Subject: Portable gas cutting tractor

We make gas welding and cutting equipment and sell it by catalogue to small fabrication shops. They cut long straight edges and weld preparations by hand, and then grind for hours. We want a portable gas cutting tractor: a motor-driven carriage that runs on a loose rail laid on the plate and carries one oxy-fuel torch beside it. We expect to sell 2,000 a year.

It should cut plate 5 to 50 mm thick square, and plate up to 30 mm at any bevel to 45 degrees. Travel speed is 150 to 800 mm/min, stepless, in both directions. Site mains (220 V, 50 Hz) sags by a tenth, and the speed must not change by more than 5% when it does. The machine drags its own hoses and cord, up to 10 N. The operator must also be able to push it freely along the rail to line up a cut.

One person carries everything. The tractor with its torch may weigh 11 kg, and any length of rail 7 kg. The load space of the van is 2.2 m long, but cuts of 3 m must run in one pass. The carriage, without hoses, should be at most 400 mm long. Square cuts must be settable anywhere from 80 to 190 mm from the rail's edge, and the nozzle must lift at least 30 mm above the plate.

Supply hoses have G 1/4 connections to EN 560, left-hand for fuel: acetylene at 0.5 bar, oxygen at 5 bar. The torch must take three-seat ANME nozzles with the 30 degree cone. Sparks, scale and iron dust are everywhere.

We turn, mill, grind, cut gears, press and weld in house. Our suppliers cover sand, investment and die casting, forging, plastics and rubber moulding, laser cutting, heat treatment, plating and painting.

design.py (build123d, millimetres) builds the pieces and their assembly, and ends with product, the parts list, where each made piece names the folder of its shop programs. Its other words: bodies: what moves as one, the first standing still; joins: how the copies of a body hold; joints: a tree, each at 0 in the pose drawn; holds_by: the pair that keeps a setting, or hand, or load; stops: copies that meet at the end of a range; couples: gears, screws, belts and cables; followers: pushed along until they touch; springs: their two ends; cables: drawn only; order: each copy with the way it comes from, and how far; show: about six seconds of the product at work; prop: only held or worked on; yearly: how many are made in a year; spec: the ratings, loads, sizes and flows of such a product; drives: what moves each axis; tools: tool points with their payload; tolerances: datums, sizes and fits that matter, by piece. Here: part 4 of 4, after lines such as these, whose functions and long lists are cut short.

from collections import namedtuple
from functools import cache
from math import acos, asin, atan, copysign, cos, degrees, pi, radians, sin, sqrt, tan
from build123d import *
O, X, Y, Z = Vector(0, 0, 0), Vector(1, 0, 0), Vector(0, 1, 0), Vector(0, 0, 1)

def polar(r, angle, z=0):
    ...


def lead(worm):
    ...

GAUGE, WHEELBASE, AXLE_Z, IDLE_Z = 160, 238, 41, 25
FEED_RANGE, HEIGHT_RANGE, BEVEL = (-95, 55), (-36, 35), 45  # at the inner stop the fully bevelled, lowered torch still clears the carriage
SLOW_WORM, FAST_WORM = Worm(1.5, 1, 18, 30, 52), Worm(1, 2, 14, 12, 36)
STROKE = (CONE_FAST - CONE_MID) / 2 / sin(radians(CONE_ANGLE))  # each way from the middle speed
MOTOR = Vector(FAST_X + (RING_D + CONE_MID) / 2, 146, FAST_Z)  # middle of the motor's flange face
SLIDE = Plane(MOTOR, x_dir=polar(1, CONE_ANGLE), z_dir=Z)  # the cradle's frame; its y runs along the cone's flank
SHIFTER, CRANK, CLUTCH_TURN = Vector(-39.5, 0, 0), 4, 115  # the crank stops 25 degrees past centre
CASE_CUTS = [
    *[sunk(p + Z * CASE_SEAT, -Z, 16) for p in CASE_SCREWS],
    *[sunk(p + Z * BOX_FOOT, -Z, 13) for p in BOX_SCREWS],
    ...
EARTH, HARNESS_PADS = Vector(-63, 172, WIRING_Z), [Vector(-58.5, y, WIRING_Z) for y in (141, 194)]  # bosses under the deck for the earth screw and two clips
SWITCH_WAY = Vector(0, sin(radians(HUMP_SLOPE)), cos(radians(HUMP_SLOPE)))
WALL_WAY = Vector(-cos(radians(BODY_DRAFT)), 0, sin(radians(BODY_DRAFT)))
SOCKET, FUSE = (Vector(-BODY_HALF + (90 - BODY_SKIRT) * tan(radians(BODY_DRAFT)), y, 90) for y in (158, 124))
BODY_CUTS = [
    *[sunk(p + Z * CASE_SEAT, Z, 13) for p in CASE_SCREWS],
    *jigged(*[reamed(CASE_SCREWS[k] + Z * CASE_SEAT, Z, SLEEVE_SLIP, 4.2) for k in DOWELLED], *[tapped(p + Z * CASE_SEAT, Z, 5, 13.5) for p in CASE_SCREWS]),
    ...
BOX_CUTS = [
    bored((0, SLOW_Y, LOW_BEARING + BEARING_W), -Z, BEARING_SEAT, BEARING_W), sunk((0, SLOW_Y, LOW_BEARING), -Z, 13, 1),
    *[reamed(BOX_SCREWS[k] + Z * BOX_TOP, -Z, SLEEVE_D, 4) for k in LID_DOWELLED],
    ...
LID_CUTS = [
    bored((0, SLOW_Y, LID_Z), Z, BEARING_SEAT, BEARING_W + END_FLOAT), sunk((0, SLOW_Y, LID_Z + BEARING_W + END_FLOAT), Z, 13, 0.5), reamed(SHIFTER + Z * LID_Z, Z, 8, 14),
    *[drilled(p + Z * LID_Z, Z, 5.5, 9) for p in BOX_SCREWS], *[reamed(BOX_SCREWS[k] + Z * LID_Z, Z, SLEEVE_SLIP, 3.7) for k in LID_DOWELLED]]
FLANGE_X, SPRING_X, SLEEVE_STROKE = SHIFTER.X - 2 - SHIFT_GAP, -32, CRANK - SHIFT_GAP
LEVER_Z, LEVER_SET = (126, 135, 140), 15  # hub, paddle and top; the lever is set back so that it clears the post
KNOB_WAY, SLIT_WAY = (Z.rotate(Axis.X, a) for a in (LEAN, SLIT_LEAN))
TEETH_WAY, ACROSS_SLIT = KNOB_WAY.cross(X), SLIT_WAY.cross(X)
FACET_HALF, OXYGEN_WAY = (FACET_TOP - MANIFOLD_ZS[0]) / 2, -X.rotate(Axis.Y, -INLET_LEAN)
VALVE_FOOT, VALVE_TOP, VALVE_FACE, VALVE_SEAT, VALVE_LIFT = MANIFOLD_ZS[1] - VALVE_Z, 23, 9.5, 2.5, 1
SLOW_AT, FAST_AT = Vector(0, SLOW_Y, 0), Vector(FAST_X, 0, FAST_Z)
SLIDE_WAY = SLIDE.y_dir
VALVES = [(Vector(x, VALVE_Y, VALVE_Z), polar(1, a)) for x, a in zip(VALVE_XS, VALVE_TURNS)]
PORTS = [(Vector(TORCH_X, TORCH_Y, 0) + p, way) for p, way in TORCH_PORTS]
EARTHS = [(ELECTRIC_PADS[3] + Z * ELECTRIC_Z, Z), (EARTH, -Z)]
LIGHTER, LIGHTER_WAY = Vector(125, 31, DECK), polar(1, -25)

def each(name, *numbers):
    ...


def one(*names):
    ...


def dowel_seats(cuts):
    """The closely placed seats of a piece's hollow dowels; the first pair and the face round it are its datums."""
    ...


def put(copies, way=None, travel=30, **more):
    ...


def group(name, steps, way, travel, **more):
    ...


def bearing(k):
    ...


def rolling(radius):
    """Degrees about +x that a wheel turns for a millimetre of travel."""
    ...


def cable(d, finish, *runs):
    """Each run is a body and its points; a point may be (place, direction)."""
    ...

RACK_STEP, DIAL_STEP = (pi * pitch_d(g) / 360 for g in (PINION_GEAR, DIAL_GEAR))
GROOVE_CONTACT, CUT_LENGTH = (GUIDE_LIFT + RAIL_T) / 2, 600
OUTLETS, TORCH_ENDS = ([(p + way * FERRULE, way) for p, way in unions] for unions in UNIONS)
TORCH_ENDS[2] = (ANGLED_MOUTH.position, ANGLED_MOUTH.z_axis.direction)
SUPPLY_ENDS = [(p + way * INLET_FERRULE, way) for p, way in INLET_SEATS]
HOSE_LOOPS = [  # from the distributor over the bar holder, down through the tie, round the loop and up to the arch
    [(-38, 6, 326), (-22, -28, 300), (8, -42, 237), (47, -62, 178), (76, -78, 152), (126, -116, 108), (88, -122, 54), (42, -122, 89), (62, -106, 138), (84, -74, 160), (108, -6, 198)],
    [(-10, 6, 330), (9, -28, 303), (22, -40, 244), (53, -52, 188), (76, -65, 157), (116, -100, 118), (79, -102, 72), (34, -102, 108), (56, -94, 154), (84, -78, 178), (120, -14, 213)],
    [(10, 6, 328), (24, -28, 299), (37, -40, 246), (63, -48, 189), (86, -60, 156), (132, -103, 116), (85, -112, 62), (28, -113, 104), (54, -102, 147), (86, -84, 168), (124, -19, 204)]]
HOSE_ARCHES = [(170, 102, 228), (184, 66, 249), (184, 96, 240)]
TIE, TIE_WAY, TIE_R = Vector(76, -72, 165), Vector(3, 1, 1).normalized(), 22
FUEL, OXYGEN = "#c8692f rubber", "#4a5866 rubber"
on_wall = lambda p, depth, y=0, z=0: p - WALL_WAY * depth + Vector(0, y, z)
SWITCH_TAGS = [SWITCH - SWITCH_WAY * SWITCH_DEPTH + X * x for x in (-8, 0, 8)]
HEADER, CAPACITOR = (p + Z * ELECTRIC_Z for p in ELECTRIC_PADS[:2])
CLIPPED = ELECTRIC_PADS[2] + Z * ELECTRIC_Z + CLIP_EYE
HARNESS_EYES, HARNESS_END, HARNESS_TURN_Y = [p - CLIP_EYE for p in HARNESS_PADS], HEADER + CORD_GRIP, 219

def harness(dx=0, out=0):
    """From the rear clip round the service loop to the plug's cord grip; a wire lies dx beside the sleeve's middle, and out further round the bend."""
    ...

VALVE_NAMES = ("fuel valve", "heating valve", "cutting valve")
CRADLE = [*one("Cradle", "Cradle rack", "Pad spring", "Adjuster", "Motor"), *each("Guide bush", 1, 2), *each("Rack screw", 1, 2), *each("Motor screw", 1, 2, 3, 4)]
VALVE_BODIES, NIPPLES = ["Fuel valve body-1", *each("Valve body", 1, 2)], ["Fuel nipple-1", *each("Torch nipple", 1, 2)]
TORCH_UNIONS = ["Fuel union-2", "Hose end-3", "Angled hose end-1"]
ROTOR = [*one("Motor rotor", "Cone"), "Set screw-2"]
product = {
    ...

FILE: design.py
    # Supply: one rail, 220 V AC 50 Hz from the mains cord, 0.15 A running, fused at 0.5 A. No board, encoder, brake or sensor.
    # Live: socket, fuse, middle tag of the centre-off switch; its outer tags go through the connector to either end of the capacitor and to the two windings.
    # Neutral: socket, connector, common of the windings. Earth: socket to its own screw in the body, then through the connector to a screw in the lower case
    # and to the fourth core of the motor's lead. The switch at centre cuts the only drive.
    # The four wires from body to case run in one glass-fibre sleeve, held by two clips under the deck and by the plug's cord grip. Only its loop is free,
    # and both ends point it at the rear wall: 142 long, it lets the body lift 83 to reach the plug, and is 55 too short to reach the friction wheel.
    # Of the socket's leads, the earth has the most slack
    "cables": [
        *[cable(10, finish, ("carriage", start, *loop), ("feed block", arch), ("torch", (end_, -way)))
          for finish, start, loop, arch, (end_, way) in zip((FUEL, OXYGEN, OXYGEN), OUTLETS, HOSE_LOOPS, HOSE_ARCHES, TORCH_ENDS)],
        cable(3, "#ddd8c4 plastic", ("carriage", *[Plane(TIE, z_dir=TIE_WAY).from_local_coords(polar(TIE_R, 45 * k, 0.45 * k - 5)) for k in range(25)])),
        # The supply hoses trail from the inlets straight to the plate, so their drag acts low and the guide wheel keeps its load; the pole lifts only the light mains cord
        cable(11, "#b0574c rubber", ("carriage", SUPPLY_ENDS[0], (-146, 50, 208), (-205, 118, 166), (-300, 230, 110), (-500, 490, 22), (-697, 770, 6), (-883, 1044, 6), (-1081, 1329, 6))),
        cable(11, "#2f3330 rubber", ("carriage", SUPPLY_ENDS[1], (-140, 70, 156), (-170, 150, 128), (-330, 340, 62), (-480, 550, 8), (-560, 625, 6), (-620, 600, 6), (-640, 480, 6))),
        cable(7, "#4b4a42 rubber", ("carriage", (SOCKET + WALL_WAY * 38, WALL_WAY), (-160, 150, 125), (-186, 110, 225), (-180, 46, 340), (-178, 36, 392), (-178, 58, 410), (-182, 110, 385), (-240, 205, 200), (-350, 370, 50), (-480, 570, 4), (-640, 800, 4))),
        cable(1.8, "brown plastic", ("carriage", (on_wall(SOCKET, 16, -3), X), on_wall(SOCKET, 32, -12), on_wall(FUSE, 38, 9), (on_wall(FUSE, 28), -X))),
        cable(1.8, "brown plastic", ("carriage", (on_wall(FUSE, 22, 0, 4.8), Z), (-49, 119, 107), (-38, 116, 118), (SWITCH_TAGS[1], Z))),
        cable(5, "#ddd8c4 plastic", ("carriage", *[(HARNESS_EYES[0] + Y * y, Y) for y in (-7, 5)], *harness())),
        *[cable(1.8, "black plastic", ("carriage", (tag, -Z), bend, *[(HARNESS_EYES[0] + Vector(0.9, y, out), Y) for y in (-7, 5)], *harness(0.9, out)))
          for tag, bend, out in zip(SWITCH_TAGS[::2], ((-46, 122, 116), (-37, 122, 113)), (0.9, -0.9))],
        cable(1.8, "blue plastic", ("carriage", (on_wall(SOCKET, 16, 3), X), (-52, 167, 97), (HARNESS_EYES[1] + Vector(-0.9, -12, -0.9), Y), *harness(-0.9, -0.9))),
        cable(1.8, "#7fae2a plastic", ("carriage", (on_wall(SOCKET, 16, 0, 3), X), (-53, 153, 96), (-57, 147, 101), (-64, 153, 106), (EARTH + Vector(0, -4.4, -0.6), Y))),
        cable(1.8, "#7fae2a plastic", ("carriage", (EARTH + Vector(3.8, 2.2, -0.6), polar(1, 30)), *harness(-0.9, 0.9))),
        cable(1.8, "#7fae2a plastic", ("carriage", (HEADER + Vector(9, 33, 5), X), (EARTHS[0][0] + Vector(0, 4.4, 0.6), -Y))),
        *[cable(1.8, "black plastic", ("carriage", (HEADER + Vector(x, 6, 10), -Y), (CAPACITOR + Vector(x, 42, 10), -Y))) for x in (-5.5, 5.5)],
        cable(5, "black rubber", ("carriage", (CLIPPED - Y * 8, Y), (CLIPPED + Y * 5, Y), (-43, 235, 33), (-37, 241, 52), (-37, 229, 68)), ("cradle", (MOTOR + Vector(-34.5, 50, 0), X))),
    ],
    "order": [
        put("Rail-1"), put("Rail-2", Z, 10), put(each("Rail stop", 1, 2), Z), put(each("Rail screw", 1, 2, 3, 4), Z, 60),
        *group("tractor", [
            put("Lower case-1"), put("Drive bush-1", X), put("Axle bush-1", -X), put(each("Hollow dowel", 1, 2, 3, 4), Z, 90),
            *group("housing", [put("Gear housing-1"), put(bearing(1), Z, 70), put(bearing(3), Y, 90), put("Axle seal-1", -X), put("Drive seal-1", X), put(each("Hollow dowel", 5, 6), Z)], Z, 70),
            *group("clutch", [put("Axle worm wheel-1"), put("Dog sleeve-1", -X), put("Clutch spring-1", -X)], Z, 70),
            put("Axle-1", X, 170), put(each("Clip", 1, 4), Z, 60), put("Clip-2", Z, 60, aside={"Dog sleeve-1": -X * SLEEVE_STROKE, "Axle worm wheel-1": X * 2}), put("Clip-3", Z, 60), put("Sleeve pin-1", Z, 60), put("Wheel key-1", Z),
            *group("slow shaft", [put("Slow worm-1"), put("Middle worm wheel-1", Z), put("Gear pin-1", Y)], Z, 70, lead=lead(SLOW_WORM), at=SLOW_AT),
            *group("fast shaft", [put("Fast worm-1"), put(bearing(4), Y, 45)], Y, 85, lead=lead(FAST_WORM), at=FAST_AT),
            *group("cap", [put("Bearing cap-1"), put("Worm seal-1", Y)], Y, 65), put(each("Cap screw", 1, 2), Y),
            put("Gasket-1", Z),
            *group("lid", [put("Gear lid-1"), put(bearing(2), -Z), put("Shift shaft-1", -Z, 70), put("Shift pin-1", -Z), put("Stop pin-1", X)], Z, 40),
            put(each("Gearbox screw", 1, 2, 3, 4), Z, 80),
            *group("friction wheel", [put("Friction hub-1"), put("Friction ring-1", Y)], Y, 25), put("Set screw-1", Z, 40),
            *group("cradle", [
                put("Cradle-1"), put("Guide bush-1", -SLIDE_WAY, 12), put("Guide bush-2", SLIDE_WAY, 12), put("Cradle rack-1", -SLIDE.x_dir), put(each("Rack screw", 1, 2), Z, 90),
                put(each("Guide rod", 1, 2), SLIDE_WAY, 125), put("Pressure pad-1", Z, 70), put("Pad spring-1", Z, 70), put("Adjuster-1", Z, 70),
                put(one("Motor", "Motor rotor"), Y, 45), put(each("Motor screw", 1, 2, 3, 4), Y, 80), put("Cone-1", -Y, 40), put("Set screw-2", Z, 50)], None, 0, path=[Z * 22, Vector(6, -7, 0), Z * 90]),
            *[put(each("Rod screw", k, k + 2), Z, 100, aside={c: SLIDE_WAY * v for c in CRADLE + ROTOR + one("Pressure pad")}) for k, v in ((1, STROKE), (2, -STROKE))],
            *group("dial shaft", [put("Dial shaft-1"), put("Dial pinion-1", -Z), put("Dial pin-1", SLIDE.x_dir)], Z, 100),
            put(one("Capacitor", "Connector", "Cable clip", "Earth tag"), Z, 80), put("Lock washer-1", Z, 80), put(each("Electrics screw", 1, 2, 3, 4), Z, 80),
            *group("body", [
                put("Body-1"), put("Deck screw-1", Z), put("Switch-1", -SWITCH_WAY, 150), put("Panel washer-1", SWITCH_WAY), put("Panel nut-1", SWITCH_WAY),
                put(one("Mains socket", "Fuse holder"), WALL_WAY, 40), put(["Socket washer-1", "Panel washer-2"], -WALL_WAY), put(["Socket nut-1", "Panel nut-2"], -WALL_WAY),
                put(each("Cable clip", 2, 3), -Z, 8), put(each("Electrics screw", 6, 7), -Z, 90),
                put("Earth tag-2", -Z, 8), put("Lock washer-2", -Z, 8), put("Electrics screw-5", -Z, 90), put(each("Lug washer", 1, 2), X), put(each("Lug bolt", 1, 2), X),
                put(each("Post dowel", 1, 2), Z), put("Bar holder-1", Z), put(each("Post screw", 1, 2), -Z, 120)], Z, 150),
            put(each("Case screw", 1, 2, 3, 4), -Z, 110), put("Clutch lever-1", Z, 15), put("Set screw-3", polar(1, -90 - LEVER_SET)),
            put("Wave washer-1", Z), put("Speed dial-1", Z), put("Set screw-4", SLIDE_WAY, 35),
            put("Drive wheel-1", X),
            *group("plain wheel", [put("Plain wheel-1"), put("Wheel bush-1", -X)], -X, 30),
            put("Wheel washer-1", X), put("Wheel washer-2", -X), put("Wheel screw-1", X), put("Wheel screw-2", -X),
            *group("guide wheel", [put("Guide wheel-1"), put("Wheel bush-2", X)], X, 30), put("Idle pin-1", X),
            *group("tail wheel", [put("Tail wheel-1"), put("Wheel bush-3", -X)], -X, 30), put("Idle pin-2", -X),
            put("Cross bar-1", X, 100), put(each("Wing screw", 1, 2), Z),
            put("Feed block-1", X, 120), put("Guide screw-1", -Z), put("Pinion-1", KNOB_WAY, 45), put("Pinion bush-1", KNOB_WAY, 45), put("Wave washer-2", KNOB_WAY),
            put("Feed knob-1", KNOB_WAY), put("Set screw-5", X, 8), put("Wing screw-3", -ACROSS_SLIT),
            put("Height rack-1", Z, 115), put("Stop screw-1", Y), put("Pinion-2", X, 45), put("Pinion bush-2", X, 45), put("Wave washer-3", X), put("Height knob-1", X), put("Set screw-6", -Z, 8),
            put("Pressure pad-2", X), put("Brake spring-1", X), put("Adjuster-2", X),
            *group("bevel", [put("Bevel bracket-1"), put("Bevel stop-1", Y), put("Bevel pivot-1", -Y, 50), put("Torch clamp-1", Y), put("Collar pin-1", -X, 35),
                             *group("torch", [put("Torch body-1"), *[put(c, way) for c, (_, way) in zip(NIPPLES, PORTS)], put("Nozzle-1", -Z, 40), put("Nozzle nut-1", -Z, 65)], Z, 110),
                             put(each("Wing screw", 4, 5), X)], -Z, 20),
            put("Bracket screw-1", -Y),
            *group("distributor", [
                put("Manifold-1"), put(VALVE_BODIES, Z), put("Fuel inlet-1", -X), put("Oxygen inlet-1", OXYGEN_WAY),
                *[step for k, (_, way) in enumerate(VALVES, 1) for step in group(f"needle {k}", [
                    put(f"Valve stem-{k}"), put(f"Valve bonnet-{k}", way, 40), put(f"Stem ring-{k}", way), put(f"Gland nut-{k}", way), put(f"Valve knob-{k}", way)], way, 20)]], Y, 20),
            put(each("Manifold screw", 1, 2), Y), put("Hose pole-1", -X), put("Pole screw-1", Y),
            put(["Fuel union-1", *each("Hose end", 1, 2)], Z, 12), *[put(c, way, 12) for c, (_, way) in zip(TORCH_UNIONS, PORTS)],
            put("Fuel hose end-1", -X, 12), put("Oxygen hose end-1", OXYGEN_WAY, 12), put("Mains plug-1", WALL_WAY),
        ], Z, 30),
        put("Spark lighter-1", LIGHTER_WAY, 250),
    ],
    "show": [
        {"move": {"height knob": -20 / RACK_STEP, "feed knob": 80 / RACK_STEP}, "seconds": 1.2},
        {"move": {"bevel": BEVEL, "feed knob": 0}, "seconds": 1},
        {"move": {"height knob": 35 / RACK_STEP, "cutting valve": 300, "speed dial": -120}, "seconds": 1},
        {"move": {"travel": CUT_LENGTH, "plain wheel": CUT_LENGTH * rolling(AXLE_Z), "tail wheel": CUT_LENGTH * rolling(IDLE_Z)}, "seconds": 3, "steady": True},
        {"move": {"cutting valve": -360, "height knob": 0, "clutch": CLUTCH_TURN}, "seconds": 1},
    ],
    "tolerances": {"Lower case": dowel_seats(CASE_CUTS), "Body": dowel_seats(BODY_CUTS), "Gear housing": dowel_seats(BOX_CUTS), "Gear lid": dowel_seats(LID_CUTS)},
    "spec": {
        "grams": 9500 + 2 * 6200 + 2 * 200, "volts": 220, "watts": 30,
        "flows": [{"of": gas, "bar": bar, "in": supply - way * 2, "out": outlet - Z * 2, "open": {valve: 360}, "shut": {valve: -360 * VALVE_LIFT}, "bore": 1.5}
                  for gas, bar, (supply, way), (outlet, _), valve in zip(("acetylene", "oxygen", "oxygen"), (0.5, 5, 5), (*SUPPLY_ENDS, SUPPLY_ENDS[1]), OUTLETS, VALVE_NAMES)],
        "loads": [{"joint": "feed knob", "newton_metres": 0.8}, {"joint": "height knob", "newton_metres": 0.5}],
    },
}
